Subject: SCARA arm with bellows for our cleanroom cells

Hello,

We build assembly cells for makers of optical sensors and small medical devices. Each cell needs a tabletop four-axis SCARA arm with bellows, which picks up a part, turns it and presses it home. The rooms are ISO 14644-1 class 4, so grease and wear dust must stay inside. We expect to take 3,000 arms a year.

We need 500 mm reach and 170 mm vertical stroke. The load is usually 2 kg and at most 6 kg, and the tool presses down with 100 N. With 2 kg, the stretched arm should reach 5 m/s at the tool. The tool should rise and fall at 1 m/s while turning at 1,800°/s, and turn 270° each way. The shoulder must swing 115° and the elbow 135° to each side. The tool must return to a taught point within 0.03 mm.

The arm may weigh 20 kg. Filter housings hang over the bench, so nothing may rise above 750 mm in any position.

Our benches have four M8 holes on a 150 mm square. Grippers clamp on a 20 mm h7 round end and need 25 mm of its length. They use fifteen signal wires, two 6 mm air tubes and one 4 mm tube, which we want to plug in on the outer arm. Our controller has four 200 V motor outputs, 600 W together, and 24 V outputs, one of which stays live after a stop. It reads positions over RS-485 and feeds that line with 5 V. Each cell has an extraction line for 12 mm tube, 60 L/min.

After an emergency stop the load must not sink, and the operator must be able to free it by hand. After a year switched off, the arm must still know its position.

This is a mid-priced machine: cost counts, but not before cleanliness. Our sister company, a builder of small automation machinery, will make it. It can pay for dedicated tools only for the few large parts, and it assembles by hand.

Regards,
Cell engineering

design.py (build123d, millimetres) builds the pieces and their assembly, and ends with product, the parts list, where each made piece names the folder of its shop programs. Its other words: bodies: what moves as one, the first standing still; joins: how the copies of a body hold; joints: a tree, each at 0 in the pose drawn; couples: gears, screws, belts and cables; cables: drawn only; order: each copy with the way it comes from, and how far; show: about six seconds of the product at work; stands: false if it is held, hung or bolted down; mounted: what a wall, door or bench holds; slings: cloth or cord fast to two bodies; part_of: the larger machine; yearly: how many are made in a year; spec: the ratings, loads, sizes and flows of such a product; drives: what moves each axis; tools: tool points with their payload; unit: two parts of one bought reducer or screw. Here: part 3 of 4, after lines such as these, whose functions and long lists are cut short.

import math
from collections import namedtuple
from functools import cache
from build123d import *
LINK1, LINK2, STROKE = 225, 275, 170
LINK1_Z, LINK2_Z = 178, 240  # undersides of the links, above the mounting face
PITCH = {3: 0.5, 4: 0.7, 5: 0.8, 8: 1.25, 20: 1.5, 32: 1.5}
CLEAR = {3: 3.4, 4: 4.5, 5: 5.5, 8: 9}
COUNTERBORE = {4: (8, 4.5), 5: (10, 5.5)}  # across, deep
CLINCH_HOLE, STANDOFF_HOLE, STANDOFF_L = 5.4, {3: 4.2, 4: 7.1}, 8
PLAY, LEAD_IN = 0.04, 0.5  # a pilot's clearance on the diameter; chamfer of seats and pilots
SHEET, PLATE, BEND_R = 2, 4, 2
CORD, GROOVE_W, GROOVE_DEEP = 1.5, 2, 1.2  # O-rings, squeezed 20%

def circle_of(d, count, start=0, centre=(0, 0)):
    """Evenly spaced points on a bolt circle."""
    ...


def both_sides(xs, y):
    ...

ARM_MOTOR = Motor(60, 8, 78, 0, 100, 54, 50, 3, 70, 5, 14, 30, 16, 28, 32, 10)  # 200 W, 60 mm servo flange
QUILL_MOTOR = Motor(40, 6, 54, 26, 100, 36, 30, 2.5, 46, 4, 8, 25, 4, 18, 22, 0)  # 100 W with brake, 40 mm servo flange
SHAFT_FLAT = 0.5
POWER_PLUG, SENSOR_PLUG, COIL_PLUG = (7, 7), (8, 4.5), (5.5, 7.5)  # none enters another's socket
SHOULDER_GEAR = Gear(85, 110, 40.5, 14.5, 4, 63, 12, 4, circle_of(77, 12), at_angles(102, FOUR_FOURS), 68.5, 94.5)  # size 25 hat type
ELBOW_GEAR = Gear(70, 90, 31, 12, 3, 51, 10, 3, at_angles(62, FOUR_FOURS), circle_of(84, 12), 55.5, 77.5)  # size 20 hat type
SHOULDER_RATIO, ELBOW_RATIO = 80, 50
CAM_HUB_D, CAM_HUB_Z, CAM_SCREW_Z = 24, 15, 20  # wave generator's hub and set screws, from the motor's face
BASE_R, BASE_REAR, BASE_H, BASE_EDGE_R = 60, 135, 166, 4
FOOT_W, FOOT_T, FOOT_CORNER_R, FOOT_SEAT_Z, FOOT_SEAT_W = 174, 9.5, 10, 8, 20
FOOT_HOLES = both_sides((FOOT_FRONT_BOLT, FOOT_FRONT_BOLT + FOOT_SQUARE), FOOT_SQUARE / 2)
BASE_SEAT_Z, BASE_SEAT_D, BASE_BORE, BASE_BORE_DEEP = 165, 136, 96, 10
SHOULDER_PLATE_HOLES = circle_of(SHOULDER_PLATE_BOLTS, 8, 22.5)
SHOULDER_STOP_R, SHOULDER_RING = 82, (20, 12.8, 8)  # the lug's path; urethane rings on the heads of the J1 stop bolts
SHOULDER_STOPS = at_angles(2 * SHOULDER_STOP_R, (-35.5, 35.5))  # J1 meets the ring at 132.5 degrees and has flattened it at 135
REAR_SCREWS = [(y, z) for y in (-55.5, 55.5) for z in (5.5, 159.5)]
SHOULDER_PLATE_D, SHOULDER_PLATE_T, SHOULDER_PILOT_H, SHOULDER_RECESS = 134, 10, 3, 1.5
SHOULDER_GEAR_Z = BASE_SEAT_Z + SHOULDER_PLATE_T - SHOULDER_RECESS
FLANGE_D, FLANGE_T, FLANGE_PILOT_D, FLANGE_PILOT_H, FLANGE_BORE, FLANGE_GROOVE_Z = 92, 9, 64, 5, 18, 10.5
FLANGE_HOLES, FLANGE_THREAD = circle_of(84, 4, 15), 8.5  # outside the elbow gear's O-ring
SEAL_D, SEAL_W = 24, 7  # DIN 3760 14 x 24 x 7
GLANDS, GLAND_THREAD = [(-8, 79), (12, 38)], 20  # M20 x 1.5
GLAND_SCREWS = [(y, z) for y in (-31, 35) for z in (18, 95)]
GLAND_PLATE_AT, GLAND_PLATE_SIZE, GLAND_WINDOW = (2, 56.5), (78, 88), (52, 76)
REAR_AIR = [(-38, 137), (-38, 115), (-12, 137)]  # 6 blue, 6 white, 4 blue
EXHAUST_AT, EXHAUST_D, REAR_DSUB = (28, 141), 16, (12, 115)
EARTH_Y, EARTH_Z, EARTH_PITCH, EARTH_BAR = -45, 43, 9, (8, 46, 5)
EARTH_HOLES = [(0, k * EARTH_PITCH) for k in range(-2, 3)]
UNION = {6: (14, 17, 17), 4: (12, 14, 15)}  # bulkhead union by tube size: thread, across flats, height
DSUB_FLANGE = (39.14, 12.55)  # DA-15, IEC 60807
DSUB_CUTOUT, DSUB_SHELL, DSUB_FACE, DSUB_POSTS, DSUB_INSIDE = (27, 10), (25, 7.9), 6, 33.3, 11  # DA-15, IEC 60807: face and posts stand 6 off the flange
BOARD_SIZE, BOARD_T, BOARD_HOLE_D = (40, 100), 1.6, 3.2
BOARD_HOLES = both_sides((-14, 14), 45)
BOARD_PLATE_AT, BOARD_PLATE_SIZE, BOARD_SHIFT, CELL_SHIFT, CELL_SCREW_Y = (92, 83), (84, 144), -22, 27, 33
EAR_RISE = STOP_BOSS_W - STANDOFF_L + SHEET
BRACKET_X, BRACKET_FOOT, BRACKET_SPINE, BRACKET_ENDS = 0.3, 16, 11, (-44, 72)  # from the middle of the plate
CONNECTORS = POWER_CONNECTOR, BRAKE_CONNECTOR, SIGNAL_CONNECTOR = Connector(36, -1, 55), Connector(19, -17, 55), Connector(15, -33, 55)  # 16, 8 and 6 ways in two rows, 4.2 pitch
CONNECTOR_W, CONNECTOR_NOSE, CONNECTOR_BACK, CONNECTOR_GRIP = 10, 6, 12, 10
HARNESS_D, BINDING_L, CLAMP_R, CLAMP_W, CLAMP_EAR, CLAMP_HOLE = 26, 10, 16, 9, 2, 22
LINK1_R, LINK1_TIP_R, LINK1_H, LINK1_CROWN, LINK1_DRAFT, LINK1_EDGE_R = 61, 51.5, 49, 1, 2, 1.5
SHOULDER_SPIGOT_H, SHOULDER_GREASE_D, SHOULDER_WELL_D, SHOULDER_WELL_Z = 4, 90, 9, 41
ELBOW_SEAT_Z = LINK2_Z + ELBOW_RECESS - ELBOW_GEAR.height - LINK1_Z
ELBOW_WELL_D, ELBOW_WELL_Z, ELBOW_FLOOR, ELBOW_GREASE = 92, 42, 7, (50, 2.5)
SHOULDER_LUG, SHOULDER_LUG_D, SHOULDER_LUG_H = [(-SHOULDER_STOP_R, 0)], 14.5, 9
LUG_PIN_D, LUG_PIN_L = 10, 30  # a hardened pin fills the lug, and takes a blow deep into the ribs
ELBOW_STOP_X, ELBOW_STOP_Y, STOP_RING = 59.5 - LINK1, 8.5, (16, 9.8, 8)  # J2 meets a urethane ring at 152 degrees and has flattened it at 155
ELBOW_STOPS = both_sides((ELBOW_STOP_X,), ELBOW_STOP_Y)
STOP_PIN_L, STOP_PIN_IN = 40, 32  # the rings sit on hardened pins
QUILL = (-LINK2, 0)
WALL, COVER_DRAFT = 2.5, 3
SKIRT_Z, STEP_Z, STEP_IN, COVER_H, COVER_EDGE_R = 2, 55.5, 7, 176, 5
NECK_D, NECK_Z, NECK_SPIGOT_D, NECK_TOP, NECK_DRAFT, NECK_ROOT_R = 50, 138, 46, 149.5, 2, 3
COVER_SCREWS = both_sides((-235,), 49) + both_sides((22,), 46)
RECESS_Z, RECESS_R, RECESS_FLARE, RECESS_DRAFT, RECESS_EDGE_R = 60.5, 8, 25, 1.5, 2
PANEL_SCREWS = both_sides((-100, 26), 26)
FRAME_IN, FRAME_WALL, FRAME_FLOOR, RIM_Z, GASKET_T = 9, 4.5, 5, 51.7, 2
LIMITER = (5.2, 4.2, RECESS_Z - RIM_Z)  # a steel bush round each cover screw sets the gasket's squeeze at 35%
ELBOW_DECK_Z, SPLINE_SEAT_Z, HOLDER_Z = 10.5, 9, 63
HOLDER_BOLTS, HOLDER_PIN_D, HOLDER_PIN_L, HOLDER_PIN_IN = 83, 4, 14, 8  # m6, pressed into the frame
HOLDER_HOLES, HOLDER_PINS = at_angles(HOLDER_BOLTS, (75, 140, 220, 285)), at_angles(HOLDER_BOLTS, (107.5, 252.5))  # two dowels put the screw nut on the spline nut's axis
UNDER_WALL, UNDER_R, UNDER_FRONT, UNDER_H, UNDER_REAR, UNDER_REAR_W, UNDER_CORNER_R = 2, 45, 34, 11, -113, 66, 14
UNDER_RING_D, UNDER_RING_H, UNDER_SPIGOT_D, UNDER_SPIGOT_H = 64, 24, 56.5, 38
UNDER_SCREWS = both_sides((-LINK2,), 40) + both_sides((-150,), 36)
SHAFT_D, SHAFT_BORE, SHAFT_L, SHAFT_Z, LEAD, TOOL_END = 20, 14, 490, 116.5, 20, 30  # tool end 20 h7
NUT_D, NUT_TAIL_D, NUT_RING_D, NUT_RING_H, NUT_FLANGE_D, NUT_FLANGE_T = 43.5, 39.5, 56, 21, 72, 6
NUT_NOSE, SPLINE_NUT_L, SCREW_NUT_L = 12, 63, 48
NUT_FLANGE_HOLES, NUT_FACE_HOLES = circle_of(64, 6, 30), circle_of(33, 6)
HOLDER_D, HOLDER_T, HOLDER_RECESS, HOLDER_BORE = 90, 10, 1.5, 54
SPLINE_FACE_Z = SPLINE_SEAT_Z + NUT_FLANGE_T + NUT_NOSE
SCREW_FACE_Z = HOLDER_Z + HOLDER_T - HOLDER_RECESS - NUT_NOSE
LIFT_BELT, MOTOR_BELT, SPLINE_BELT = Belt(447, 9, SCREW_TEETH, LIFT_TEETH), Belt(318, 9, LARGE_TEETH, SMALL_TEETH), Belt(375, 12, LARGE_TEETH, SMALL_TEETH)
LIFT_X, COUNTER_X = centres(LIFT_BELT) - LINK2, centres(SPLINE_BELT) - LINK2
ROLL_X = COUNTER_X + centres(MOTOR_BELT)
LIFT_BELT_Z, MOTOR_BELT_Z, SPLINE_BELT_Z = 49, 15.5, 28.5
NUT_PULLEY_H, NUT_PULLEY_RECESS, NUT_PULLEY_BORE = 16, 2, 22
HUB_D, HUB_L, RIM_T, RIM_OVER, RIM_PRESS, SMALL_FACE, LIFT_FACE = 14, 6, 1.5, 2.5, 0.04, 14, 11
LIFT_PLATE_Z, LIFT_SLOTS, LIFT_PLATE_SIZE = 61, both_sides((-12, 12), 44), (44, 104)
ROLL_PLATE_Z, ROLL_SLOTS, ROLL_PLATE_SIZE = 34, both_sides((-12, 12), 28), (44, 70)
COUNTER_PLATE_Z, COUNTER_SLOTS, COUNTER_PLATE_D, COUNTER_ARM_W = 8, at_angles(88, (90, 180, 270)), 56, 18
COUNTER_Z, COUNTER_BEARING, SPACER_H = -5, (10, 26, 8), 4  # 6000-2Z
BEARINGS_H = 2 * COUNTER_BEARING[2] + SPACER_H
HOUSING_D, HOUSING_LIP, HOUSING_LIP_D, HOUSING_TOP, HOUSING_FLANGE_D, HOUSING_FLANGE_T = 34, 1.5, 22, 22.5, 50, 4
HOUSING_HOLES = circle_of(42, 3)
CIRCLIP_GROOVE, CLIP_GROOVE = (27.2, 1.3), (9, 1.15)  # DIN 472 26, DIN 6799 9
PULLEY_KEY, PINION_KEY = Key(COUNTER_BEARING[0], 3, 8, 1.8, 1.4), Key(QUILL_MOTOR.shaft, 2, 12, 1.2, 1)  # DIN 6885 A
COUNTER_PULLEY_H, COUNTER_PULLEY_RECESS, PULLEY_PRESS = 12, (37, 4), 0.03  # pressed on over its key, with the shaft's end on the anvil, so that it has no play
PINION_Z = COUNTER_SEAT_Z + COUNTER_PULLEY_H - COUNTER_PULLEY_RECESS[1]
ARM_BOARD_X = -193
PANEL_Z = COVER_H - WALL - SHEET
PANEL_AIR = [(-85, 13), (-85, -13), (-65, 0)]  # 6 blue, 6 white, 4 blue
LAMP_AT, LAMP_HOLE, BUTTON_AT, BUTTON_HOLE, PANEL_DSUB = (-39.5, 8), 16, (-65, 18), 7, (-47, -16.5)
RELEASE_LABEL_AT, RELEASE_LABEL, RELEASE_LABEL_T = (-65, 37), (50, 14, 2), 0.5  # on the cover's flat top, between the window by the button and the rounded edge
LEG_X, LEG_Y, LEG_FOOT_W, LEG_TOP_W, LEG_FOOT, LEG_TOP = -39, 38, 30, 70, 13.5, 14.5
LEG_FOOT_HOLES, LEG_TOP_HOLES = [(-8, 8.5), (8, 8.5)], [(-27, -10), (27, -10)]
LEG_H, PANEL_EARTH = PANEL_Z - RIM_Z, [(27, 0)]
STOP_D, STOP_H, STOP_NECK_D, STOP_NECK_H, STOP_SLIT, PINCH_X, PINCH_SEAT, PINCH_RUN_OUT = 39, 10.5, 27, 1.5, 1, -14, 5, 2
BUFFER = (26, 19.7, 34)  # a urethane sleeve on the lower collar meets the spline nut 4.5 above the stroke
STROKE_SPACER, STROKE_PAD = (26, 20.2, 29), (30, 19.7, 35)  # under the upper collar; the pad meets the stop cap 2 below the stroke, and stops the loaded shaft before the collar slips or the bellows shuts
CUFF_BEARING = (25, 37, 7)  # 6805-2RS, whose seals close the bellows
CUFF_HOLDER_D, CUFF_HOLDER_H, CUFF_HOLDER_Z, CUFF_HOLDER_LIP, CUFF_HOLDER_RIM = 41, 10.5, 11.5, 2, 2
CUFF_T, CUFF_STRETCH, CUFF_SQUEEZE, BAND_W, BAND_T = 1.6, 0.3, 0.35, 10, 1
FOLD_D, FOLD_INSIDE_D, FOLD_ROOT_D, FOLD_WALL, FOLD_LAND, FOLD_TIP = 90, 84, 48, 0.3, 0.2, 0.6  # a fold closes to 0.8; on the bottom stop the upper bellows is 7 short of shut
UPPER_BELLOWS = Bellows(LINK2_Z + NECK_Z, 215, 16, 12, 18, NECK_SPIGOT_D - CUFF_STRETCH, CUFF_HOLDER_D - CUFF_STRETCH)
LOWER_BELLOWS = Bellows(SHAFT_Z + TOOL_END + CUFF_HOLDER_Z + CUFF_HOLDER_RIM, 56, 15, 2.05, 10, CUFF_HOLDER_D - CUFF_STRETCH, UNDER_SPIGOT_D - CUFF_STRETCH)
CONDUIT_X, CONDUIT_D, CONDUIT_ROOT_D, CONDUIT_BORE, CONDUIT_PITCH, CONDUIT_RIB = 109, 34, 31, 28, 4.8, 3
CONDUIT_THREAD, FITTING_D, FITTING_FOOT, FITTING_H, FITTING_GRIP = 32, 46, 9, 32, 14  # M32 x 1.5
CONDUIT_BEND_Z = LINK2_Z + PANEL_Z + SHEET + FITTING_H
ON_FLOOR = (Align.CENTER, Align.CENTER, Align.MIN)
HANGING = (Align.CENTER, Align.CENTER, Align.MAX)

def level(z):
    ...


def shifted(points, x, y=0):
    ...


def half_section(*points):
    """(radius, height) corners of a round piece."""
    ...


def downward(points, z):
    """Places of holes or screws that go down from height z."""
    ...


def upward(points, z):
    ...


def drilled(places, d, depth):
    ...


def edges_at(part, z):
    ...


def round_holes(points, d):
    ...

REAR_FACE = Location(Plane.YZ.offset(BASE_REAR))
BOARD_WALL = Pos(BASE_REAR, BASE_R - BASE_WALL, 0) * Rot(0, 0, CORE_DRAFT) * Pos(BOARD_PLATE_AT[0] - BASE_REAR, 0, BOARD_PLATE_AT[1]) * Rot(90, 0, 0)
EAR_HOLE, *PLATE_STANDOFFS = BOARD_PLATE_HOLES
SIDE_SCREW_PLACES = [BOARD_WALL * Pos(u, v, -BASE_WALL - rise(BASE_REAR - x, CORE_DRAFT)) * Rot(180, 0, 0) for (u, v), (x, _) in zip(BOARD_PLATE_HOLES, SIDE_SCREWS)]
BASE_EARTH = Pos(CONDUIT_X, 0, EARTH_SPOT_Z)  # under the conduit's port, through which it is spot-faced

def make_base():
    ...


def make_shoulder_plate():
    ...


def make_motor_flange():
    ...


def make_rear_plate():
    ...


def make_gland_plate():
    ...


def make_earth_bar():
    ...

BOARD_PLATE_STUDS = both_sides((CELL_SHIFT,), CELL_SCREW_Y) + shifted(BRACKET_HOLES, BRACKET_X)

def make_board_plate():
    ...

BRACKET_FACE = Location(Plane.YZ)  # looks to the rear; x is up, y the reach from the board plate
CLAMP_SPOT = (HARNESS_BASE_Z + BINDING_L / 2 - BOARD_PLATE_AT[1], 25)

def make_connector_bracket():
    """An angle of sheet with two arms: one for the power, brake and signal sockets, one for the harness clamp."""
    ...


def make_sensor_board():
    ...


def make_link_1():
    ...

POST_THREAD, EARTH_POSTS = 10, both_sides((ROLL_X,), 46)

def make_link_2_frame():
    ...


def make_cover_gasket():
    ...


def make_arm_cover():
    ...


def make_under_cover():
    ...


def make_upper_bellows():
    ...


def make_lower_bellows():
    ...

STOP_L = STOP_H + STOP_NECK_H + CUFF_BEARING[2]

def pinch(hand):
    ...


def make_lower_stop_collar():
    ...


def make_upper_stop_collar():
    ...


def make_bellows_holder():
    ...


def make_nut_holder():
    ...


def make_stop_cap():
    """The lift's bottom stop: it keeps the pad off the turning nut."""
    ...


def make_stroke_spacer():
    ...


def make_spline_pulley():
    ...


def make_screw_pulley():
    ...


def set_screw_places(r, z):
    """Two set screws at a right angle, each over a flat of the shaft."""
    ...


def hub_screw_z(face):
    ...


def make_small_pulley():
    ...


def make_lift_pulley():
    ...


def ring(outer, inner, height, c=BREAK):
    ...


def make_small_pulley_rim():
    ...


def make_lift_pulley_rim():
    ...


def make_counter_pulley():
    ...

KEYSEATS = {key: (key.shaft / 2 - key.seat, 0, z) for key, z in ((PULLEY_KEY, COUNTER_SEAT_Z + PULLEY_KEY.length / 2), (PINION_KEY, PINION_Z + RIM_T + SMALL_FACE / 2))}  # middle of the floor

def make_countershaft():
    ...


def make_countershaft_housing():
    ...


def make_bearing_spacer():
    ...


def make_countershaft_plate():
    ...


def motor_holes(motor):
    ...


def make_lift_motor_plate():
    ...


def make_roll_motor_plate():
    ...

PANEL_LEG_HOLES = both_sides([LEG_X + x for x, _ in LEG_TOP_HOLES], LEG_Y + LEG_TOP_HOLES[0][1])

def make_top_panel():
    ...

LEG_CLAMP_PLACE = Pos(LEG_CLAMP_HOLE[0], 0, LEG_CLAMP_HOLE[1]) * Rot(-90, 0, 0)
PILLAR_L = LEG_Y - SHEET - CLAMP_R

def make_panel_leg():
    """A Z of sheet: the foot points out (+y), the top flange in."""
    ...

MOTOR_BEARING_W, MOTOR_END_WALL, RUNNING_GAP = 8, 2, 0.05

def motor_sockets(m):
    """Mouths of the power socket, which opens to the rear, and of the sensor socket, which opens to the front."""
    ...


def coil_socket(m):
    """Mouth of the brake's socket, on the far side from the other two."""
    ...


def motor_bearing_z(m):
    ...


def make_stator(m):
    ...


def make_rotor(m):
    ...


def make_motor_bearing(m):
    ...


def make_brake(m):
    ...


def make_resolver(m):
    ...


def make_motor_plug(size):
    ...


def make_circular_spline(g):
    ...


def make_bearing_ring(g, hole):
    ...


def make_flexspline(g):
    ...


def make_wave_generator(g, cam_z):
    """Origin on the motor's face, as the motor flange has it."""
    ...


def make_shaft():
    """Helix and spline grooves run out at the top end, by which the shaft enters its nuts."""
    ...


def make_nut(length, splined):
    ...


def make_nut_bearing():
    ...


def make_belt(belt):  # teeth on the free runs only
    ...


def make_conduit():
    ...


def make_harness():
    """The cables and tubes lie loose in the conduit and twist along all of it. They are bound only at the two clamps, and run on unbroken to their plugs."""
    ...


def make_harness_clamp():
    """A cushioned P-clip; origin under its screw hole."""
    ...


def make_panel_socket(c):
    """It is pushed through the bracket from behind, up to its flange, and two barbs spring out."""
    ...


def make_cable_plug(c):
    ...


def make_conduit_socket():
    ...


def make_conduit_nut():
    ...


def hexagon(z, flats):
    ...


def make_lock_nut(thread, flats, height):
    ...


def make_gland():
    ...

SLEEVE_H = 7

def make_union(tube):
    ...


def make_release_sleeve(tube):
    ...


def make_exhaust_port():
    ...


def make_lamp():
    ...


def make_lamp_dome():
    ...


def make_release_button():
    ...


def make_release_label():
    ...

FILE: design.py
def make_user_socket():
    with BuildPart() as socket:
        with BuildSketch(level(-DSUB_INSIDE)) as shell:
            Trapezoid(*DSUB_SHELL, 80)
            fillet(shell.vertices(), 2)
        extrude(amount=DSUB_INSIDE + DSUB_FACE - SHEET)
        with BuildSketch(level(-SHEET)):
            RectangleRounded(*DSUB_FLANGE, 1)
            round_holes(circle_of(DSUB_POSTS, 2), 3)
        extrude(amount=-4)
    return socket.part


def make_jack_post():
    with BuildPart() as post:
        extrude(hexagon(0, 5), DSUB_FACE - SHEET)
        Cylinder(1.5, 6, align=HANGING)
        drilled([Pos(0, 0, DSUB_FACE - SHEET)], 2.5, 3)
    return post.part


CELL_D, CELL_L, CELL_Z = 14.3, 50.3, 9


def make_cell():
    with BuildPart() as cell:
        Cylinder(CELL_D / 2, CELL_L - 1.2, align=ON_FLOOR)
        Cylinder(2.5, CELL_L, align=ON_FLOOR)
    return cell.part


def make_cell_holder():
    with BuildPart() as holder:
        Box(10, 2 * CELL_SCREW_Y + 8, SHEET, align=ON_FLOOR)
        Box(CELL_D + 2, CELL_L + 5, CELL_Z + 3, align=ON_FLOOR)
        with Locations((0, 0, CELL_Z)):
            Cylinder(CELL_D / 2, CELL_L, rotation=(90, 0, 0), mode=Mode.SUBTRACT)
        drilled(downward(both_sides((0,), CELL_SCREW_Y), SHEET), CLEAR[3], SHEET)
    return holder.part


def make_band_clamp(seat_d):
    r = seat_d / 2 + CUFF_T - CUFF_SQUEEZE + BAND_T
    with BuildPart() as clamp:
        Cylinder(r, BAND_W, align=ON_FLOOR)
        with Locations((r - 1, 0, BAND_W / 2)):
            Box(10, 12, BAND_W - 1)
        with Locations(Pos(r + 5.5, 0, BAND_W / 2) * Rot(90, 0, 0)):
            Cylinder(BAND_W / 2 + 0.25, 16)
        drilled([Pos(0, 0, BAND_W)], 2 * (r - BAND_T), BAND_W)
        extrude(Pos(r + 5.5, 8, BAND_W / 2) * Rot(-90, 0, 0) * hexagon(0, 7), 4)
    return clamp.part


# ================================================================ Bought: standard parts
HEADS = {"ISO4762": {3: (5.5, 3), 4: (7, 4), 5: (8.5, 5), 8: (13, 8)}, "ISO7380": {3: (5.7, 1.65), 4: (7.6, 2.2)}, "ISO7045": {3: (5.6, 2.4), 4: (8, 3.1)}}
LUG, SMALL_LUG = (8, 4.3, 0.8), (6, 3.2, 0.8)  # DIN 46234 ring terminals, without their barrels
TOOTHED_WASHER, SMALL_TOOTHED_WASHER, COVER_WASHER = (8, 4.3, 0.5), (6, 3.2, 0.4), (12, 4.3, 1)  # DIN 6798 A and ISO 7093; the teeth lie flat
WASHER, HEX_NUT, STUD_L = (9, 4.3, 0.8), (3, 5.5, 2.4), 8  # ISO 7089 M4, ISO 4032 M3


def make_screw(name):
    standard, size = name.split(" M")
    d, length = map(int, size.split("x"))
    with BuildPart() as screw:
        Cylinder(d / 2, length, align=HANGING)
        top = 0
        if standard == "ISO10642":
            Cone(d / 2, 1.12 * d, 0.62 * d, align=HANGING)
        elif standard in HEADS:
            across, top = HEADS[standard][d]
            Cylinder(across / 2, top, align=ON_FLOOR)
            fillet(edges_at(screw, top), top * (0.1 if standard == "ISO4762" else 0.7))
        extrude(hexagon(top, d * (0.75 if standard == "ISO4762" else 0.5)), -0.4 * d, mode=Mode.SUBTRACT)
    return screw.part


def make_bench_bolt():
    return make_screw(f"ISO4762 M8x{FOOT_SEAT_Z}")


def make_clinch_nut():
    with BuildPart() as nut:
        revolve(half_section((2, -0.9), (CLINCH_HOLE / 2, -0.9), (CLINCH_HOLE / 2, 0), (3.95, 0), (3.95, 2), (2, 2)), Axis.Z)
    return nut.part


def make_clinch_stud():
    with BuildPart() as stud:
        Cylinder(HEX_NUT[0] / 2, STUD_L, align=ON_FLOOR)
    return stud.part


def make_dowel(d, length):
    with BuildPart() as pin:
        Cylinder(d / 2, length, align=ON_FLOOR)
        chamfer(pin.edges().filter_by(GeomType.CIRCLE), LEAD_IN)
    return pin.part


def make_o_ring(d):
    with BuildPart() as seal:
        Torus(d / 2, CORD / 2)
    return seal.part


def make_inner_ring(bore, outside, width):
    return ring(bore + 0.32 * (outside - bore), bore, width)


def make_outer_ring(bore, outside, width):
    return ring(outside, bore + 0.32 * (outside - bore) + RUNNING_GAP, width)


def make_clip(outer, inner, thickness, gap):
    with BuildPart() as clip:
        add(ring(outer, inner, thickness, 0))
        Box(outer, gap, thickness, align=(Align.MIN, Align.CENTER, Align.MIN), mode=Mode.SUBTRACT)
    return clip.part


def make_key(size):
    with BuildPart() as key:
        with BuildSketch(Plane.YZ):
            SlotOverall(size.length, size.width, rotation=90)
        extrude(amount=size.width)
    return key.part


# ================================================================ Places
OVER = Rot(180, 0, 0)
ARM1, ARM2 = Pos(0, 0, LINK1_Z), Pos(-LINK1, 0, LINK2_Z)
QUILL_AXIS = Pos(-LINK1 - LINK2, 0, 0)
SHOULDER_PLATE_AT, SHOULDER_GEAR_AT, ELBOW_GEAR_AT = Pos(0, 0, BASE_SEAT_Z), Pos(0, 0, SHOULDER_GEAR_Z), ARM1 * Pos(-LINK1, 0, ELBOW_SEAT_Z)
FLANGES_AT = [Pos(0, 0, BASE_SEAT_Z - SHOULDER_PILOT_H - FLANGE_T), ARM2 * Pos(0, 0, ELBOW_DECK_Z + FLANGE_T) * OVER]
ARM_MOTORS_AT = [p * OVER for p in FLANGES_AT]
SHOULDER_CAM_Z = SHOULDER_GEAR_Z + 2.5 - FLANGES_AT[0].position.Z
ELBOW_CAM_Z = FLANGES_AT[1].position.Z - ELBOW_GEAR_AT.position.Z - ELBOW_GEAR.teeth_h
LIFT_PLATE_AT, ROLL_PLATE_AT, COUNTER_PLATE_AT = ARM2 * Pos(LIFT_X, 0, LIFT_PLATE_Z), ARM2 * Pos(ROLL_X, 0, ROLL_PLATE_Z), ARM2 * Pos(COUNTER_X, 0, COUNTER_PLATE_Z)
QUILL_MOTORS_AT = [p * Pos(0, 0, PLATE) * Rot(0, 0, turn) for p, turn in ((LIFT_PLATE_AT, -90), (ROLL_PLATE_AT, 90))]
PLUGS_AT = [p * s for places, m in ((ARM_MOTORS_AT, ARM_MOTOR), (QUILL_MOTORS_AT, QUILL_MOTOR)) for p in places for s in motor_sockets(m)]
COIL_PLUGS_AT = [p * coil_socket(QUILL_MOTOR) for p in QUILL_MOTORS_AT]
COUNTER_AT = ARM2 * Pos(COUNTER_X, 0, COUNTER_Z)
COUNTER_BEARINGS_AT = [COUNTER_AT, COUNTER_AT * Pos(0, 0, COUNTER_BEARING[2] + SPACER_H)]
LIFT_PULLEY_AT = ARM2 * Pos(LIFT_X, 0, LIFT_BELT_Z + (LIFT_BELT.width + LIFT_FACE) / 2 + RIM_T) * Rot(0, 0, -90) * OVER
SMALL_PULLEYS_AT = [ARM2 * Pos(ROLL_X, 0, MOTOR_BELT_Z + (MOTOR_BELT.width - SMALL_FACE) / 2 - RIM_T) * Rot(0, 0, 90), COUNTER_AT * Pos(0, 0, PINION_Z)]
SPLINE_NUT_AT, SCREW_NUT_AT, HOLDER_AT = ARM2 * Pos(*QUILL, SPLINE_FACE_Z) * OVER, ARM2 * Pos(*QUILL, SCREW_FACE_Z), ARM2 * Pos(*QUILL, HOLDER_Z)
STOPS_AT = [QUILL_AXIS * Pos(0, 0, SHAFT_Z + TOOL_END), QUILL_AXIS * Pos(0, 0, SHAFT_Z + SHAFT_L) * OVER]
CUFF_HOLDERS_AT = [p * Pos(0, 0, CUFF_HOLDER_Z) for p in STOPS_AT]
CUFF_BEARINGS_AT = [p * Pos(0, 0, STOP_H + STOP_NECK_H) for p in STOPS_AT]
BUFFER_AT, STROKE_SPACER_AT = [p * Pos(0, 0, STOP_L) for p in STOPS_AT]

PANEL_AT = ARM2 * Pos(0, 0, PANEL_Z)
PANEL_FACE, REAR_PLATE_FACE, GLAND_FACE = PANEL_AT * Pos(0, 0, SHEET), REAR_FACE * Pos(0, 0, SHEET), REAR_FACE * Pos(0, 0, 2 * SHEET)
LEGS_AT = [ARM2 * Pos(LEG_X, 0, RIM_Z) * Rot(0, 0, turn) * Pos(0, LEG_Y) for turn in (0, 180)]
FITTINGS_AT = [Pos(CONDUIT_X, 0, BASE_H), PANEL_FACE]
UNIONS_AT = [[REAR_PLATE_FACE * Pos(*a), PANEL_FACE * Pos(*b)] for a, b in zip(REAR_AIR, PANEL_AIR)]
DSUBS_AT = [REAR_PLATE_FACE * Pos(*REAR_DSUB), PANEL_FACE * Pos(*PANEL_DSUB)]
GLANDS_AT = [GLAND_FACE * Pos(*p) for p in GLANDS]
EXHAUST_PLACE, LAMP_PLACE, BUTTON_PLACE = REAR_PLATE_FACE * Pos(*EXHAUST_AT), PANEL_FACE * Pos(*LAMP_AT), PANEL_FACE * Pos(*BUTTON_AT)
EARTH_BAR_AT = REAR_FACE * Pos(EARTH_Y, EARTH_Z)
BOARD_PLATE_PLACE = BOARD_WALL * Pos(0, 0, STANDOFF_L - SHEET)
BOARDS_AT = [BOARD_PLATE_PLACE * Pos(BOARD_SHIFT, 0, STANDOFF_L), ARM2 * Pos(ARM_BOARD_X, 0, HOLDER_Z)]
CELL_HOLDER_AT, BRACKET_AT = [BOARD_PLATE_PLACE * Pos(x, 0, SHEET) for x in (CELL_SHIFT, BRACKET_X)]
SOCKETS_AT = POWER_SOCKET_AT, BRAKE_SOCKET_AT, SIGNAL_SOCKET_AT = [BRACKET_AT * BRACKET_FACE * Pos(c.y, c.reach) for c in CONNECTORS]
PILLAR_AT = LEGS_AT[0] * LEG_CLAMP_PLACE * Pos(0, 0, -SHEET) * OVER
HARNESS_CLAMPS_AT = [BRACKET_AT * BRACKET_FACE * Pos(*CLAMP_SPOT) * Rot(0, 0, 90), PILLAR_AT * Pos(0, 0, PILLAR_L)]


def on(place, points, z):
    return [place * p for p in downward(points, z)]


def under(place, points, z):
    return [place * p for p in upward(points, z)]


def behind(places, depth=SHEET):
    return [p * Pos(0, 0, -depth) * OVER for p in places]


STUDS_AT = under(PANEL_FACE, PANEL_LEG_HOLES, 0) + on(BOARD_PLATE_PLACE, BOARD_PLATE_STUDS, 0)
EARTH_SEATS_AT, PANEL_EARTH_AT = [BASE_EARTH, *on(ARM2, EARTH_POSTS, ROLL_PLATE_Z)], under(PANEL_AT, PANEL_EARTH, 0)[0]
EARTH_LUGS_AT = [p * Pos(0, 0, TOOTHED_WASHER[2]) for p in EARTH_SEATS_AT]
SMALL_LUGS_AT = under(EARTH_BAR_AT, EARTH_HOLES[1:4], -EARTH_BAR[2]) + [PANEL_EARTH_AT * Pos(0, 0, SMALL_TOOTHED_WASHER[2])]
SLOTTED = {"countershaft plate": (COUNTER_PLATE_AT, COUNTER_SLOTS), "roll plate": (ROLL_PLATE_AT, ROLL_SLOTS), "lift plate": (LIFT_PLATE_AT, LIFT_SLOTS)}
SUNK = COUNTERBORE[4][1]
PULLEY_SCREW_Z = NUT_PULLEY_H - NUT_PULLEY_RECESS - SUNK
# What each set of screws holds: standard and size, the body that carries it, places
SCREWS = {
    "shoulder stop": ("ISO4762 M8x25", "base", downward(SHOULDER_STOPS, BASE_H)),
    "shoulder plate": ("ISO4762 M5x12", "base", on(SHOULDER_PLATE_AT, SHOULDER_PLATE_HOLES, SHOULDER_PLATE_T - COUNTERBORE[5][1])),
    "shoulder spline": ("ISO4762 M4x16", "base", under(SHOULDER_PLATE_AT, SHOULDER_GEAR.spline_holes, SUNK - SHOULDER_PILOT_H)),
    "shoulder ring": ("ISO4762 M4x25", "link 1", on(ARM1, SHOULDER_GEAR.ring_holes, SHOULDER_WELL_Z)),
    "elbow spline": ("ISO4762 M3x16", "link 1", under(ELBOW_GEAR_AT, ELBOW_GEAR.spline_holes, -ELBOW_FLOOR)),
    "elbow ring": ("ISO4762 M3x25", "link 2", under(ELBOW_GEAR_AT, ELBOW_GEAR.ring_holes, ELBOW_GEAR.ring_z)),
    "J1 flange": ("ISO4762 M4x16", "base", under(FLANGES_AT[0], FLANGE_HOLES, 0)),
    "J2 flange": ("ISO4762 M4x16", "link 2", under(FLANGES_AT[1], FLANGE_HOLES, 0)),
    "J1 motor": ("ISO4762 M5x16", "base", on(ARM_MOTORS_AT[0], motor_holes(ARM_MOTOR), ARM_MOTOR.ear)),
    "J2 motor": ("ISO4762 M5x16", "link 2", on(ARM_MOTORS_AT[1], motor_holes(ARM_MOTOR), ARM_MOTOR.ear)),
    "J3 motor": ("ISO4762 M4x10", "link 2", on(QUILL_MOTORS_AT[0], motor_holes(QUILL_MOTOR), QUILL_MOTOR.ear)),
    "J4 motor": ("ISO4762 M4x10", "link 2", on(QUILL_MOTORS_AT[1], motor_holes(QUILL_MOTOR), QUILL_MOTOR.ear)),
    "J1 hub": ("ISO4026 M4x5", "J1 rotor", [FLANGES_AT[0] * p for p in set_screw_places(ARM_MOTOR.shaft / 2 - SHAFT_FLAT + 5, CAM_SCREW_Z)]),
    "J2 hub": ("ISO4026 M4x5", "J2 rotor", [FLANGES_AT[1] * p for p in set_screw_places(ARM_MOTOR.shaft / 2 - SHAFT_FLAT + 5, CAM_SCREW_Z)]),
    **{use: ("ISO4026 M3x4", body, [place * p for p in set_screw_places(QUILL_MOTOR.shaft / 2 - SHAFT_FLAT + 4, hub_screw_z(face))]) for use, body, place, face in (
        ("J3 hub", "J3 rotor", LIFT_PULLEY_AT, LIFT_FACE), ("J4 hub", "J4 rotor", SMALL_PULLEYS_AT[0], SMALL_FACE), ("pinion hub", "countershaft", SMALL_PULLEYS_AT[1], SMALL_FACE))},
    "spline nut": ("ISO4762 M4x14", "link 2", under(SPLINE_NUT_AT, NUT_FLANGE_HOLES, NUT_NOSE)),
    "screw nut": ("ISO4762 M4x14", "link 2", on(SCREW_NUT_AT, NUT_FLANGE_HOLES, NUT_NOSE + NUT_FLANGE_T)),
    "nut holder": ("ISO4762 M4x18", "link 2", on(HOLDER_AT, HOLDER_HOLES, HOLDER_T)),
    "spline pulley": ("ISO4762 M4x16", "spline nut", under(SPLINE_NUT_AT, NUT_FACE_HOLES, -PULLEY_SCREW_Z)),
    "screw pulley": ("ISO4762 M4x16", "screw nut", under(SCREW_NUT_AT, NUT_FACE_HOLES, -PULLEY_SCREW_Z)),
    "housing": ("ISO4762 M3x8", "link 2", under(COUNTER_PLATE_AT, HOUSING_HOLES, -HOUSING_FLANGE_T)),
    **{use: ("ISO4762 M4x12", "link 2", on(place, slots, PLATE + WASHER[2])) for use, (place, slots) in SLOTTED.items()},
    "lower pinch": ("ISO4762 M4x14", "shaft", [STOPS_AT[0] * pinch(1)]),
    "upper pinch": ("ISO4762 M4x14", "shaft", [STOPS_AT[1] * pinch(-1)]),
    "leg foot": ("ISO4762 M4x10", "link 2", [p for leg in LEGS_AT for p in on(leg, LEG_FOOT_HOLES, SHEET)]),
    "cover": ("ISO7045 M4x16", "link 2", on(ARM2, COVER_SCREWS, RECESS_Z + COVER_WASHER[2])),
    "cover top": ("ISO7380 M4x8", "link 2", on(ARM2, PANEL_SCREWS, COVER_H)),
    "under cover": ("ISO4762 M3x8", "link 2", under(ARM2, UNDER_SCREWS, -UNDER_WALL)),
    "base board": ("ISO7045 M3x8", "base", on(BOARDS_AT[0], BOARD_HOLES, BOARD_T)),
    "arm board": ("ISO7045 M3x8", "link 2", on(BOARDS_AT[1], BOARD_HOLES, BOARD_T)),
    "plate ear": ("ISO10642 M4x30", "base", SIDE_SCREW_PLACES[:1]),
    "board plate": ("ISO10642 M4x12", "base", SIDE_SCREW_PLACES[1:]),
    "rear plate": ("ISO4762 M4x10", "base", on(REAR_PLATE_FACE, REAR_SCREWS, 0)),
    "gland plate": ("ISO4762 M4x10", "base", on(GLAND_FACE, GLAND_SCREWS, 0)),
    "earth bar": ("ISO7045 M3x8", "base", on(EARTH_BAR_AT, EARTH_HOLES[::4], SHEET)),
    "earth studs": ("ISO7045 M3x12", "base", on(EARTH_BAR_AT, EARTH_HOLES[1:4], SHEET)),
    "base earth": ("ISO4762 M4x8", "base", [EARTH_LUGS_AT[0] * Pos(0, 0, LUG[2])]),
    "frame earth": ("ISO4762 M4x8", "link 2", [p * Pos(0, 0, LUG[2]) for p in EARTH_LUGS_AT[1:]]),
    "base clamp": ("ISO4762 M4x8", "base", [HARNESS_CLAMPS_AT[0] * Pos(0, 0, CLAMP_EAR)]),
    "arm clamp": ("ISO4762 M4x8", "link 2", [HARNESS_CLAMPS_AT[1] * Pos(0, 0, CLAMP_EAR)]),
    "pillar": ("ISO4762 M4x8", "link 2", [LEGS_AT[0] * LEG_CLAMP_PLACE]),
}
KINDS = {"ISO4762": "Cap screw", "ISO4026": "Set screw", "ISO7045": "Pan screw", "ISO7380": "Button screw", "ISO10642": "Countersunk screw"}


def screw_piece(name):
    standard, size = name.split()
    return f"{KINDS[standard]} {size}"


def copies(piece, places):
    return [place * piece for place in places]


def screw_copies(name):
    return copies(make_screw(name), [p for size, _, places in SCREWS.values() if size == name for p in places])


def screws(use):
    """The copies' names of one set."""
    name = SCREWS[use][0]
    uses = [other for other, (size, _, places) in SCREWS.items() if size == name for _ in places]
    return [f"{screw_piece(name)}-{k}" for k, other in enumerate(uses, 1) if other == use]


if __name__ == "__main__":
    assembly = Compound(children=[
        Location() * make_base(),  # Base-1
        SHOULDER_PLATE_AT * make_shoulder_plate(),  # Shoulder plate-1
        ARM1 * make_link_1(),  # Link 1-1
        ARM2 * make_link_2_frame(),  # Link 2 frame-1
        ARM2 * Pos(0, 0, (RIM_Z + STEP_Z - WALL - GASKET_T) / 2) * make_cover_gasket(),  # Cover gasket-1
        ARM2 * make_arm_cover(),  # Arm cover-1
        *copies(ring(*LIMITER, 0), on(ARM2, COVER_SCREWS, RIM_Z)),  # Cover bush
        *copies(ring(*COVER_WASHER, 0), on(ARM2, COVER_SCREWS, RECESS_Z)),  # Cover washer
        *copies(ring(*SHOULDER_RING), SCREWS["shoulder stop"][2]),  # Shoulder stop ring
        *copies(make_dowel(LUG_PIN_D, STOP_PIN_L), on(ARM1, ELBOW_STOPS, LINK1_H - STOP_PIN_IN)),  # Stop pin
        *copies(ring(*STOP_RING), on(ARM1, ELBOW_STOPS, LINK1_H)),  # Stop ring
        ARM1 * Pos(*SHOULDER_LUG[0], -SHOULDER_LUG_H) * make_dowel(LUG_PIN_D, LUG_PIN_L),  # Lug pin-1
        ARM2 * make_under_cover(),  # Under cover-1
        *copies(make_motor_flange(), FLANGES_AT),  # Motor flange
        *copies(ring(SEAL_D, ARM_MOTOR.shaft, SEAL_W), [p * Pos(0, 0, FLANGE_T + FLANGE_PILOT_H - SEAL_W) for p in FLANGES_AT]),  # Oil seal
        *copies(make_o_ring(FLANGE_PILOT_D - 1), [p * Pos(0, 0, FLANGE_GROOVE_Z + GROOVE_W / 2) for p in FLANGES_AT]),  # Flange O-ring
        *copies(make_stator(ARM_MOTOR), ARM_MOTORS_AT),  # Arm motor stator
        *copies(make_rotor(ARM_MOTOR), ARM_MOTORS_AT),  # Arm motor rotor
        *copies(make_motor_bearing(ARM_MOTOR), [p * Pos(0, 0, z) for p in ARM_MOTORS_AT for z in motor_bearing_z(ARM_MOTOR)]),  # Arm motor bearing
        *copies(make_resolver(ARM_MOTOR), ARM_MOTORS_AT),  # Arm motor resolver
        SHOULDER_GEAR_AT * make_circular_spline(SHOULDER_GEAR),  # Shoulder circular spline-1
        SHOULDER_GEAR_AT * make_bearing_ring(SHOULDER_GEAR, SHOULDER_GEAR.screw),  # Shoulder crossed roller ring-1
        SHOULDER_GEAR_AT * make_flexspline(SHOULDER_GEAR),  # Shoulder flexspline-1
        FLANGES_AT[0] * make_wave_generator(SHOULDER_GEAR, SHOULDER_CAM_Z),  # Shoulder wave generator-1
        SHOULDER_GEAR_AT * Pos(0, 0, GROOVE_DEEP / 2) * make_o_ring(SHOULDER_GEAR.spline_seal),  # Shoulder lower O-ring-1
        SHOULDER_GEAR_AT * Pos(0, 0, SHOULDER_GEAR.height - GROOVE_DEEP / 2) * make_o_ring(SHOULDER_GEAR.ring_seal),  # Shoulder upper O-ring-1
        ELBOW_GEAR_AT * make_circular_spline(ELBOW_GEAR),  # Elbow circular spline-1
        ELBOW_GEAR_AT * make_bearing_ring(ELBOW_GEAR, CLEAR[ELBOW_GEAR.screw]),  # Elbow crossed roller ring-1
        ELBOW_GEAR_AT * make_flexspline(ELBOW_GEAR),  # Elbow flexspline-1
        FLANGES_AT[1] * make_wave_generator(ELBOW_GEAR, ELBOW_CAM_Z),  # Elbow wave generator-1
        ELBOW_GEAR_AT * Pos(0, 0, GROOVE_DEEP / 2) * make_o_ring(ELBOW_GEAR.spline_seal),  # Elbow lower O-ring-1
        ELBOW_GEAR_AT * Pos(0, 0, ELBOW_GEAR.height - GROOVE_DEEP / 2) * make_o_ring(ELBOW_GEAR.ring_seal),  # Elbow upper O-ring-1
        *copies(make_stator(QUILL_MOTOR), QUILL_MOTORS_AT),  # Quill motor stator
        *copies(make_rotor(QUILL_MOTOR), QUILL_MOTORS_AT),  # Quill motor rotor
        *copies(make_motor_bearing(QUILL_MOTOR), [p * Pos(0, 0, z) for p in QUILL_MOTORS_AT for z in motor_bearing_z(QUILL_MOTOR)]),  # Quill motor bearing
        *copies(make_brake(QUILL_MOTOR), QUILL_MOTORS_AT),  # Quill motor brake
        *copies(make_resolver(QUILL_MOTOR), QUILL_MOTORS_AT),  # Quill motor resolver
        *copies(make_motor_plug(POWER_PLUG), PLUGS_AT[::2]),  # Motor plug
        *copies(make_motor_plug(SENSOR_PLUG), PLUGS_AT[1::2]),  # Sensor plug
        *copies(make_motor_plug(COIL_PLUG), COIL_PLUGS_AT),  # Brake coil plug
        LIFT_PLATE_AT * make_lift_motor_plate(),  # Lift motor plate-1
        ROLL_PLATE_AT * make_roll_motor_plate(),  # Roll motor plate-1
        COUNTER_PLATE_AT * make_countershaft_plate(),  # Countershaft plate-1
        *copies(ring(*WASHER, 0), [p for place, slots in SLOTTED.values() for p in on(place, slots, PLATE)]),  # Washer
        LIFT_PULLEY_AT * make_lift_pulley(),  # Lift pulley-1
        *copies(make_lift_pulley_rim(), [LIFT_PULLEY_AT * Pos(0, 0, z) for z in (0, RIM_T + LIFT_FACE)]),  # Lift pulley rim
        *copies(make_small_pulley(), SMALL_PULLEYS_AT),  # Small pulley
        *copies(make_small_pulley_rim(), [p * Pos(0, 0, z) for p in SMALL_PULLEYS_AT for z in (0, RIM_T + SMALL_FACE)]),  # Small pulley rim
        COUNTER_AT * make_countershaft_housing(),  # Countershaft housing-1
        COUNTER_AT * make_countershaft(),  # Countershaft-1
        *copies(make_inner_ring(*COUNTER_BEARING), COUNTER_BEARINGS_AT),  # Countershaft bearing inner ring
        *copies(make_outer_ring(*COUNTER_BEARING), COUNTER_BEARINGS_AT),  # Countershaft bearing outer ring
        COUNTER_AT * Pos(0, 0, COUNTER_BEARING[2]) * make_bearing_spacer(),  # Bearing spacer-1
        COUNTER_AT * Pos(0, 0, BEARINGS_H) * make_clip(CIRCLIP_GROOVE[0], HOUSING_LIP_D, 1.2, 6),  # Circlip-1
        COUNTER_AT * Pos(0, 0, -1.1) * make_clip(18.5, CLIP_GROOVE[0], 1.1, 7.6),  # E-clip-1
        COUNTER_AT * Pos(*KEYSEATS[PULLEY_KEY]) * make_key(PULLEY_KEY),  # Pulley key-1
        COUNTER_AT * Pos(*KEYSEATS[PINION_KEY]) * make_key(PINION_KEY),  # Pinion key-1
        COUNTER_AT * Pos(0, 0, PINION_Z - COUNTER_PULLEY_H) * make_counter_pulley(),  # Counter pulley-1
        ARM2 * Pos(*QUILL, LIFT_BELT_Z) * make_belt(LIFT_BELT),  # Lift belt-1
        ARM2 * Pos(COUNTER_X, 0, MOTOR_BELT_Z) * make_belt(MOTOR_BELT),  # Roll motor belt-1
        ARM2 * Pos(*QUILL, SPLINE_BELT_Z) * make_belt(SPLINE_BELT),  # Spline belt-1
        SPLINE_NUT_AT * make_nut(SPLINE_NUT_L, True),  # Spline nut-1
        SCREW_NUT_AT * make_nut(SCREW_NUT_L, False),  # Ball screw nut-1
        *copies(make_nut_bearing(), [SPLINE_NUT_AT, SCREW_NUT_AT]),  # Nut bearing
        SPLINE_NUT_AT * OVER * make_spline_pulley(),  # Spline pulley-1
        SCREW_NUT_AT * OVER * make_screw_pulley(),  # Screw pulley-1
        HOLDER_AT * make_nut_holder(),  # Nut holder-1
        *copies(make_dowel(HOLDER_PIN_D, HOLDER_PIN_L), on(HOLDER_AT, HOLDER_PINS, -HOLDER_PIN_IN)),  # Holder dowel
        SCREW_NUT_AT * Pos(0, 0, NUT_NOSE + NUT_RING_H) * make_stop_cap(),  # Stop cap-1
        QUILL_AXIS * Pos(0, 0, SHAFT_Z) * make_shaft(),  # Shaft-1
        STOPS_AT[0] * make_lower_stop_collar(),  # Lower stop collar-1
        STOPS_AT[1] * make_upper_stop_collar(),  # Upper stop collar-1
        BUFFER_AT * ring(*BUFFER),  # Stroke buffer-1
        STROKE_SPACER_AT * make_stroke_spacer(),  # Stroke spacer-1
        STROKE_SPACER_AT * Pos(0, 0, STROKE_SPACER[2]) * ring(*STROKE_PAD),  # Stroke pad-1
        *copies(make_inner_ring(*CUFF_BEARING), CUFF_BEARINGS_AT),  # Cuff bearing inner ring
        *copies(make_outer_ring(*CUFF_BEARING), CUFF_BEARINGS_AT),  # Cuff bearing outer ring
        *copies(make_bellows_holder(), CUFF_HOLDERS_AT),  # Bellows holder
        QUILL_AXIS * Pos(0, 0, LOWER_BELLOWS.z) * make_lower_bellows(),  # Lower bellows-1
        QUILL_AXIS * Pos(0, 0, UPPER_BELLOWS.z) * make_upper_bellows(),  # Upper bellows-1
        *copies(make_band_clamp(CUFF_HOLDER_D), [CUFF_HOLDERS_AT[0], CUFF_HOLDERS_AT[1] * Pos(0, 0, BAND_W) * OVER]),  # Cuff clamp
        ARM2 * Pos(*QUILL, -UNDER_RING_H - 1.5 - BAND_W) * make_band_clamp(UNDER_SPIGOT_D),  # Under cover clamp-1
        ARM2 * Pos(*QUILL, NECK_Z + 1) * make_band_clamp(NECK_SPIGOT_D),  # Neck clamp-1
        PANEL_AT * make_top_panel(),  # Top panel-1
        *copies(make_panel_leg(), LEGS_AT),  # Panel leg
        *copies(make_clinch_stud(), STUDS_AT + under(PANEL_FACE, PANEL_EARTH, 0)),  # Clinch stud
        *copies(make_lock_nut(*HEX_NUT), [p * Pos(0, 0, 2 * SHEET) for p in STUDS_AT] + [p * Pos(0, 0, SMALL_LUG[2]) for p in SMALL_LUGS_AT]),  # Hex nut
        REAR_FACE * make_rear_plate(),  # Rear plate-1
        REAR_PLATE_FACE * Pos(*GLAND_PLATE_AT) * make_gland_plate(),  # Gland plate-1
        *copies(make_clinch_nut(), under(REAR_FACE, GLAND_SCREWS, 0) + under(PANEL_AT, PANEL_SCREWS, 0) + behind(HARNESS_CLAMPS_AT[:1]) + on(BOARD_PLATE_PLACE, [EAR_HOLE], EAR_RISE + SHEET)),  # Clinch nut
        EARTH_BAR_AT * make_earth_bar(),  # Earth bar-1
        *copies(ring(*TOOTHED_WASHER, 0), EARTH_SEATS_AT),  # Toothed washer
        PANEL_EARTH_AT * ring(*SMALL_TOOTHED_WASHER, 0),  # Small toothed washer-1
        *copies(ring(*LUG, 0), EARTH_LUGS_AT),  # Ring terminal
        *copies(ring(*SMALL_LUG, 0), SMALL_LUGS_AT),  # Small ring terminal
        *copies(make_gland(), GLANDS_AT),  # Cable gland
        *copies(make_lock_nut(GLAND_THREAD, 24, 5), behind(GLANDS_AT)),  # Gland nut
        *copies(make_union(6), UNIONS_AT[0]),  # Blue air union
        *copies(make_release_sleeve(6), [p * Pos(0, 0, UNION[6][2] - SLEEVE_H) for p in UNIONS_AT[0]]),  # Blue release sleeve
        *copies(make_union(6), UNIONS_AT[1]),  # White air union
        *copies(make_release_sleeve(6), [p * Pos(0, 0, UNION[6][2] - SLEEVE_H) for p in UNIONS_AT[1]]),  # White release sleeve
        *copies(make_union(4), UNIONS_AT[2]),  # Small air union
        *copies(make_release_sleeve(4), [p * Pos(0, 0, UNION[4][2] - SLEEVE_H) for p in UNIONS_AT[2]]),  # Small release sleeve
        *copies(make_lock_nut(*UNION[6][:2], 2.5), UNIONS_AT[0] + UNIONS_AT[1]),  # Union nut
        *copies(make_lock_nut(*UNION[4][:2], 2.5), UNIONS_AT[2]),  # Small union nut
        EXHAUST_PLACE * make_exhaust_port(),  # Exhaust port-1
        LAMP_PLACE * make_lamp(),  # Lamp-1
        LAMP_PLACE * make_lamp_dome(),  # Lamp dome-1
        *copies(make_lock_nut(LAMP_HOLE, 19, 3), behind([EXHAUST_PLACE, LAMP_PLACE])),  # Panel nut
        BUTTON_PLACE * make_release_button(),  # Brake release button-1
        ARM2 * Pos(*RELEASE_LABEL_AT, COVER_H) * make_release_label(),  # Release label-1
        behind([BUTTON_PLACE])[0] * make_lock_nut(BUTTON_HOLE, 9, 2),  # Button nut-1
        *copies(make_user_socket(), DSUBS_AT),  # User socket
        *copies(make_jack_post(), [p for place in DSUBS_AT for p in on(place, circle_of(DSUB_POSTS, 2), 0)]),  # Jack post
        *copies(make_conduit_socket(), FITTINGS_AT),  # Conduit socket
        *copies(make_conduit_nut(), FITTINGS_AT),  # Conduit nut
        behind([PANEL_FACE])[0] * make_lock_nut(CONDUIT_THREAD, 36, 5),  # Conduit lock nut-1
        Pos(CONDUIT_X, 0, CONDUIT_BEND_Z) * make_conduit(),  # Conduit-1

        Pos(CONDUIT_X, 0, CONDUIT_BEND_Z) * make_harness(),  # Harness-1
        *copies(make_harness_clamp(), HARNESS_CLAMPS_AT),  # Harness clamp
        PILLAR_AT * make_lock_nut(4, 7, PILLAR_L),  # Clamp pillar-1
        BRACKET_AT * make_connector_bracket(),  # Connector bracket-1
        POWER_SOCKET_AT * make_panel_socket(POWER_CONNECTOR),  # Power socket-1
        POWER_SOCKET_AT * Pos(0, 0, CONNECTOR_NOSE) * make_cable_plug(POWER_CONNECTOR),  # Power plug-1
        BRAKE_SOCKET_AT * make_panel_socket(BRAKE_CONNECTOR),  # Brake socket-1
        BRAKE_SOCKET_AT * Pos(0, 0, CONNECTOR_NOSE) * make_cable_plug(BRAKE_CONNECTOR),  # Brake plug-1
        SIGNAL_SOCKET_AT * make_panel_socket(SIGNAL_CONNECTOR),  # Signal socket-1
        SIGNAL_SOCKET_AT * Pos(0, 0, CONNECTOR_NOSE) * make_cable_plug(SIGNAL_CONNECTOR),  # Signal plug-1
        BOARD_PLATE_PLACE * make_board_plate(),  # Board plate-1
        *copies(ring(STANDOFF_HOLE[4], 4, STANDOFF_L, 0), under(BOARD_PLATE_PLACE, PLATE_STANDOFFS, SHEET)),  # Plate standoff
        *copies(ring(STANDOFF_HOLE[3], 3, STANDOFF_L, 0), on(BOARD_PLATE_PLACE, shifted(BOARD_HOLES, BOARD_SHIFT), 0)),  # Board standoff
        *copies(make_sensor_board(), BOARDS_AT),  # Sensor board
        CELL_HOLDER_AT * make_cell_holder(),  # Cell holder-1
        CELL_HOLDER_AT * Pos(0, -CELL_L / 2, CELL_Z) * Rot(-90, 0, 0) * make_cell(),  # Lithium cell-1
        *copies(make_bench_bolt(), downward(FOOT_HOLES, FOOT_SEAT_Z)),  # Bench bolt
        *screw_copies("ISO4762 M8x25"),  # Cap screw M8x25
        *screw_copies("ISO4762 M5x16"),  # Cap screw M5x16
        *screw_copies("ISO4762 M5x12"),  # Cap screw M5x12
        *screw_copies("ISO4762 M4x25"),  # Cap screw M4x25
        *screw_copies("ISO4762 M4x18"),  # Cap screw M4x18
        *screw_copies("ISO4762 M4x16"),  # Cap screw M4x16
        *screw_copies("ISO4762 M4x14"),  # Cap screw M4x14
        *screw_copies("ISO4762 M4x12"),  # Cap screw M4x12
        *screw_copies("ISO4762 M4x10"),  # Cap screw M4x10
        *screw_copies("ISO4762 M4x8"),  # Cap screw M4x8
        *screw_copies("ISO4762 M3x25"),  # Cap screw M3x25
        *screw_copies("ISO4762 M3x16"),  # Cap screw M3x16
        *screw_copies("ISO4762 M3x8"),  # Cap screw M3x8
        *screw_copies("ISO4026 M4x5"),  # Set screw M4x5
        *screw_copies("ISO4026 M3x4"),  # Set screw M3x4
        *screw_copies("ISO7045 M4x16"),  # Pan screw M4x16
        *screw_copies("ISO7045 M3x12"),  # Pan screw M3x12
        *screw_copies("ISO7045 M3x8"),  # Pan screw M3x8
        *screw_copies("ISO7380 M4x8"),  # Button screw M4x8
        *screw_copies("ISO10642 M4x30"),  # Countersunk screw M4x30
        *screw_copies("ISO10642 M4x12"),  # Countersunk screw M4x12
    ])


# ================================================================ The product: pieces
def spot(place, z=0):
    return [round(v, 2) for v in (place * Pos(0, 0, z)).position]


def axis_of(place):
    return [round(v, 4) for v in place.z_axis.direction]


def named(piece, *numbers):
    return [f"{piece}-{k}" for k in numbers]


def each(number, *pieces):
    return [f"{piece}-{number}" for piece in pieces]


def thread(places, d, length, pitch=None, male=False):
    return [{"male": male, "d": d, "pitch": pitch or PITCH[d], "from": spot(p), "to": spot(p, -length)} for p in places]


def bought(name, material, finish, grams=None, threads=None, **more):
    return {"bought": name, "material": material, "finish": finish, **({"grams": grams} if grams else {}), **({"threads": threads} if threads else {}), **more}


def lock_nut(d, pitch, height, material="brass", finish="nickel"):
    return bought(f"lock nut M{d}x{pitch}", material, finish, threads=thread([Pos(0, 0, height)], d, height, pitch))


def gear_pieces(joint, name, g, grams):
    return {f"{joint} circular spline": bought(name, "steel", "blackened steel", grams[0], thread(upward(g.spline_holes, 0), g.screw, g.teeth_h + 1)),
            f"{joint} crossed roller ring": bought(name, "steel", "steel", grams[1], g is SHOULDER_GEAR and thread(upward(g.ring_holes, g.ring_z), g.screw, g.height - g.brim - g.ring_z)),
            f"{joint} flexspline": bought(name, "steel", "steel", grams[2]),
            f"{joint} wave generator": bought(name, "steel", "steel", grams[3], thread(set_screw_places(CAM_HUB_D / 2, CAM_SCREW_Z), 4, 5))}


def motor_pieces(kind, name, grams):
    finishes = {"stator": "black paint", "rotor": "steel", "bearing": "steel", "resolver": "black plastic", "brake": "dark grey paint"}
    return {f"{kind} motor {part}": bought(name, "steel", finish, g) for (part, finish), g in zip(finishes.items(), grams)}


def union_pieces(kind, tube, colour, finish):
    name, (d, _, height) = f"push-in bulkhead union for {tube} mm tube, {colour}", UNION[tube]
    return {f"{kind} air union": bought(name, "brass", "nickel", threads=thread([Pos(0, 0, height - SLEEVE_H)], d, height - SLEEVE_H + SHEET, 1, True)),
            f"{kind} release sleeve": bought(name, "acetal (POM)", finish)}


PAINT, WHITE, MILKY = "#d4d5d8 paint", "#e6e7ea plastic", "#d2d1be plastic"
MADE = {
    ("aluminium A380", PAINT): ["Base", "Link 1", "Link 2 frame"],
    ("ABS V0", WHITE): ["Arm cover"],
    ("ABS V0", "#b9babd plastic"): ["Under cover"],
    ("foam", "black rubber"): ["Cover gasket"],
    ("aluminium 6061-T6", "aluminium"): ["Shoulder plate", "Motor flange", "Nut holder", "Countershaft housing", "Bearing spacer", "Bellows holder", "Spline pulley",
                                         "Screw pulley", "Counter pulley", "Lift pulley", "Small pulley", "Lift pulley rim", "Small pulley rim", "Stop cap", "Stroke spacer"],
    ("steel C45", "blackened steel"): ["Countershaft"],
    ("free-cutting steel 11SMnPb30", "nickel"): ["Lower stop collar", "Upper stop collar"],
    ("mild steel S235", "zinc steel"): ["Lift motor plate", "Roll motor plate", "Countershaft plate"],
    ("steel DC01", "zinc steel"): ["Top panel", "Panel leg", "Gland plate", "Board plate", "Connector bracket"],
    ("steel DC01", PAINT): ["Rear plate"],
    ("brass C360", "brass"): ["Earth bar"],
    ("FR4", "green plastic"): ["Sensor board"],
}
QUILL_UNIT = "rotary ball screw spline 20 x 20, hollow shaft 490 long, two flanged nuts with support bearings, supplied on keeper tubes"
FITTING, LAMP = "swivel conduit fitting NW29 M32x1.5", "LED dome lamp 24 V 0.5 W, orange, M16x1"
PIECES = {
    **{name: {"folder": name.lower().replace(" ", "_"), "material": material, "finish": finish} for (material, finish), names in MADE.items() for name in names},
    **motor_pieces("Arm", "AC servo motor 200 V 200 W, 0.64 N m, 5000 rpm, 60 mm, with resolver", (600, 230, 30, 90)),
    **motor_pieces("Quill", "AC servo motor 200 V 100 W, 0.32 N m, 5000 rpm, 40 mm, with resolver and 24 V holding brake", (270, 80, 12, 50, 190)),
    **gear_pieces("Shoulder", f"strain wave reducer size 25, {SHOULDER_RATIO}:1, hat type with crossed roller bearing", SHOULDER_GEAR, (520, 560, 130, 190)),
    **gear_pieces("Elbow", f"strain wave reducer size 20, {ELBOW_RATIO}:1, hat type with crossed roller bearing", ELBOW_GEAR, (300, 300, 75, 150)),
    "Shaft": bought(QUILL_UNIT, "steel", "steel", 600),
    "Spline nut": bought(QUILL_UNIT, "steel", "steel", 330, thread(upward(NUT_FACE_HOLES, 0), 4, 9)),
    "Ball screw nut": bought(QUILL_UNIT, "steel", "steel", 340, thread(upward(NUT_FACE_HOLES, 0), 4, 9)),
    "Nut bearing": bought(QUILL_UNIT, "steel", "steel", 220),
    **{name: bought(f"toothed belt {b.length}-3GT-{b.width}", "rubber CR", "black rubber")
       for name, b in (("Lift belt", LIFT_BELT), ("Roll motor belt", MOTOR_BELT), ("Spline belt", SPLINE_BELT))},
    **{f"{name} O-ring": {"bought": f"ORING {d - CORD:g}x{CORD}"} for name, d in (
        ("Flange", FLANGE_PILOT_D - 1), ("Shoulder lower", SHOULDER_GEAR.spline_seal), ("Shoulder upper", SHOULDER_GEAR.ring_seal),
        ("Elbow lower", ELBOW_GEAR.spline_seal), ("Elbow upper", ELBOW_GEAR.ring_seal))},
    "Oil seal": bought("shaft seal DIN 3760 14 x 24 x 7", "rubber NBR", "black rubber", 5),
    **{f"{use} bearing {part} ring": {"bought": f"BEARING {size}", "variant": variant}
       for use, size, variant in (("Countershaft", 6000, "2Z, greased for life"), ("Cuff", 6805, "2RS, low-dust grease")) for part in ("inner", "outer")},
    "Circlip": bought("circlip DIN 472 26 x 1.2", "spring steel", "blackened steel", flexible=True),
    "E-clip": {"bought": "DIN6799 9"},
    **{f"{use} key": bought(f"parallel key DIN 6885 A {k.width} x {k.width} x {k.length}", "steel C45", "steel") for use, k in (("Pulley", PULLEY_KEY), ("Pinion", PINION_KEY))},
    "Washer": {"bought": "ISO7089 M4"},
    "Hex nut": {"bought": "ISO4032 M3"},
    "Clinch stud": {"bought": f"STUD M3x{STUD_L}"},
    "Stop ring": bought("urethane collar 16 x 10 x 8, Shore A 95", "TPU", "#d4d5d8 plastic"),
    "Shoulder stop ring": bought("urethane collar 20 x 13 x 8, Shore A 95", "TPU", "grey plastic"),
    **{f"{use} pin": bought(f"hardened dowel pin ISO 8734 {LUG_PIN_D} x {length}", "bearing steel 100Cr6", "steel") for use, length in (("Lug", LUG_PIN_L), ("Stop", STOP_PIN_L))},
    "Holder dowel": {"bought": f"ISO2338 {HOLDER_PIN_D}x{HOLDER_PIN_L}"},
    "Stroke buffer": bought("urethane sleeve 26 x 20 x 34, Shore A 95", "TPU", "#b8892e plastic"),
    "Stroke pad": bought("urethane sleeve 30 x 20 x 35, Shore A 95", "TPU", "#b8892e plastic"),
    **{f"{end} bellows": bought(f"cleanroom disc bellows {FOLD_ROOT_D} x {FOLD_D}, {b.folds} folds, welded antistatic urethane film Shore A 95, with cuffs", "TPU", MILKY)
       for end, b in (("Upper", UPPER_BELLOWS), ("Lower", LOWER_BELLOWS))},
    "Cover washer": bought("large washer ISO 7093 M4", "steel", "zinc steel"),
    "Toothed washer": bought("toothed lock washer DIN 6798 A 4.3", "spring steel", "zinc steel"),
    "Small toothed washer": bought("toothed lock washer DIN 6798 A 3.2", "spring steel", "zinc steel"),
    "Cover bush": bought(f"compression limiter for M4, {LIMITER[2]:.1f} long", "steel", "zinc steel"),
    "Ring terminal": bought("ring terminal DIN 46234 4-1", "copper", "tin"),
    "Small ring terminal": bought("ring terminal DIN 46234 3-1", "copper", "tin"),
    "Clinch nut": {"bought": "CLINCH M4"},
    "Plate standoff": {"bought": f"STANDOFF M4x{STANDOFF_L}"},
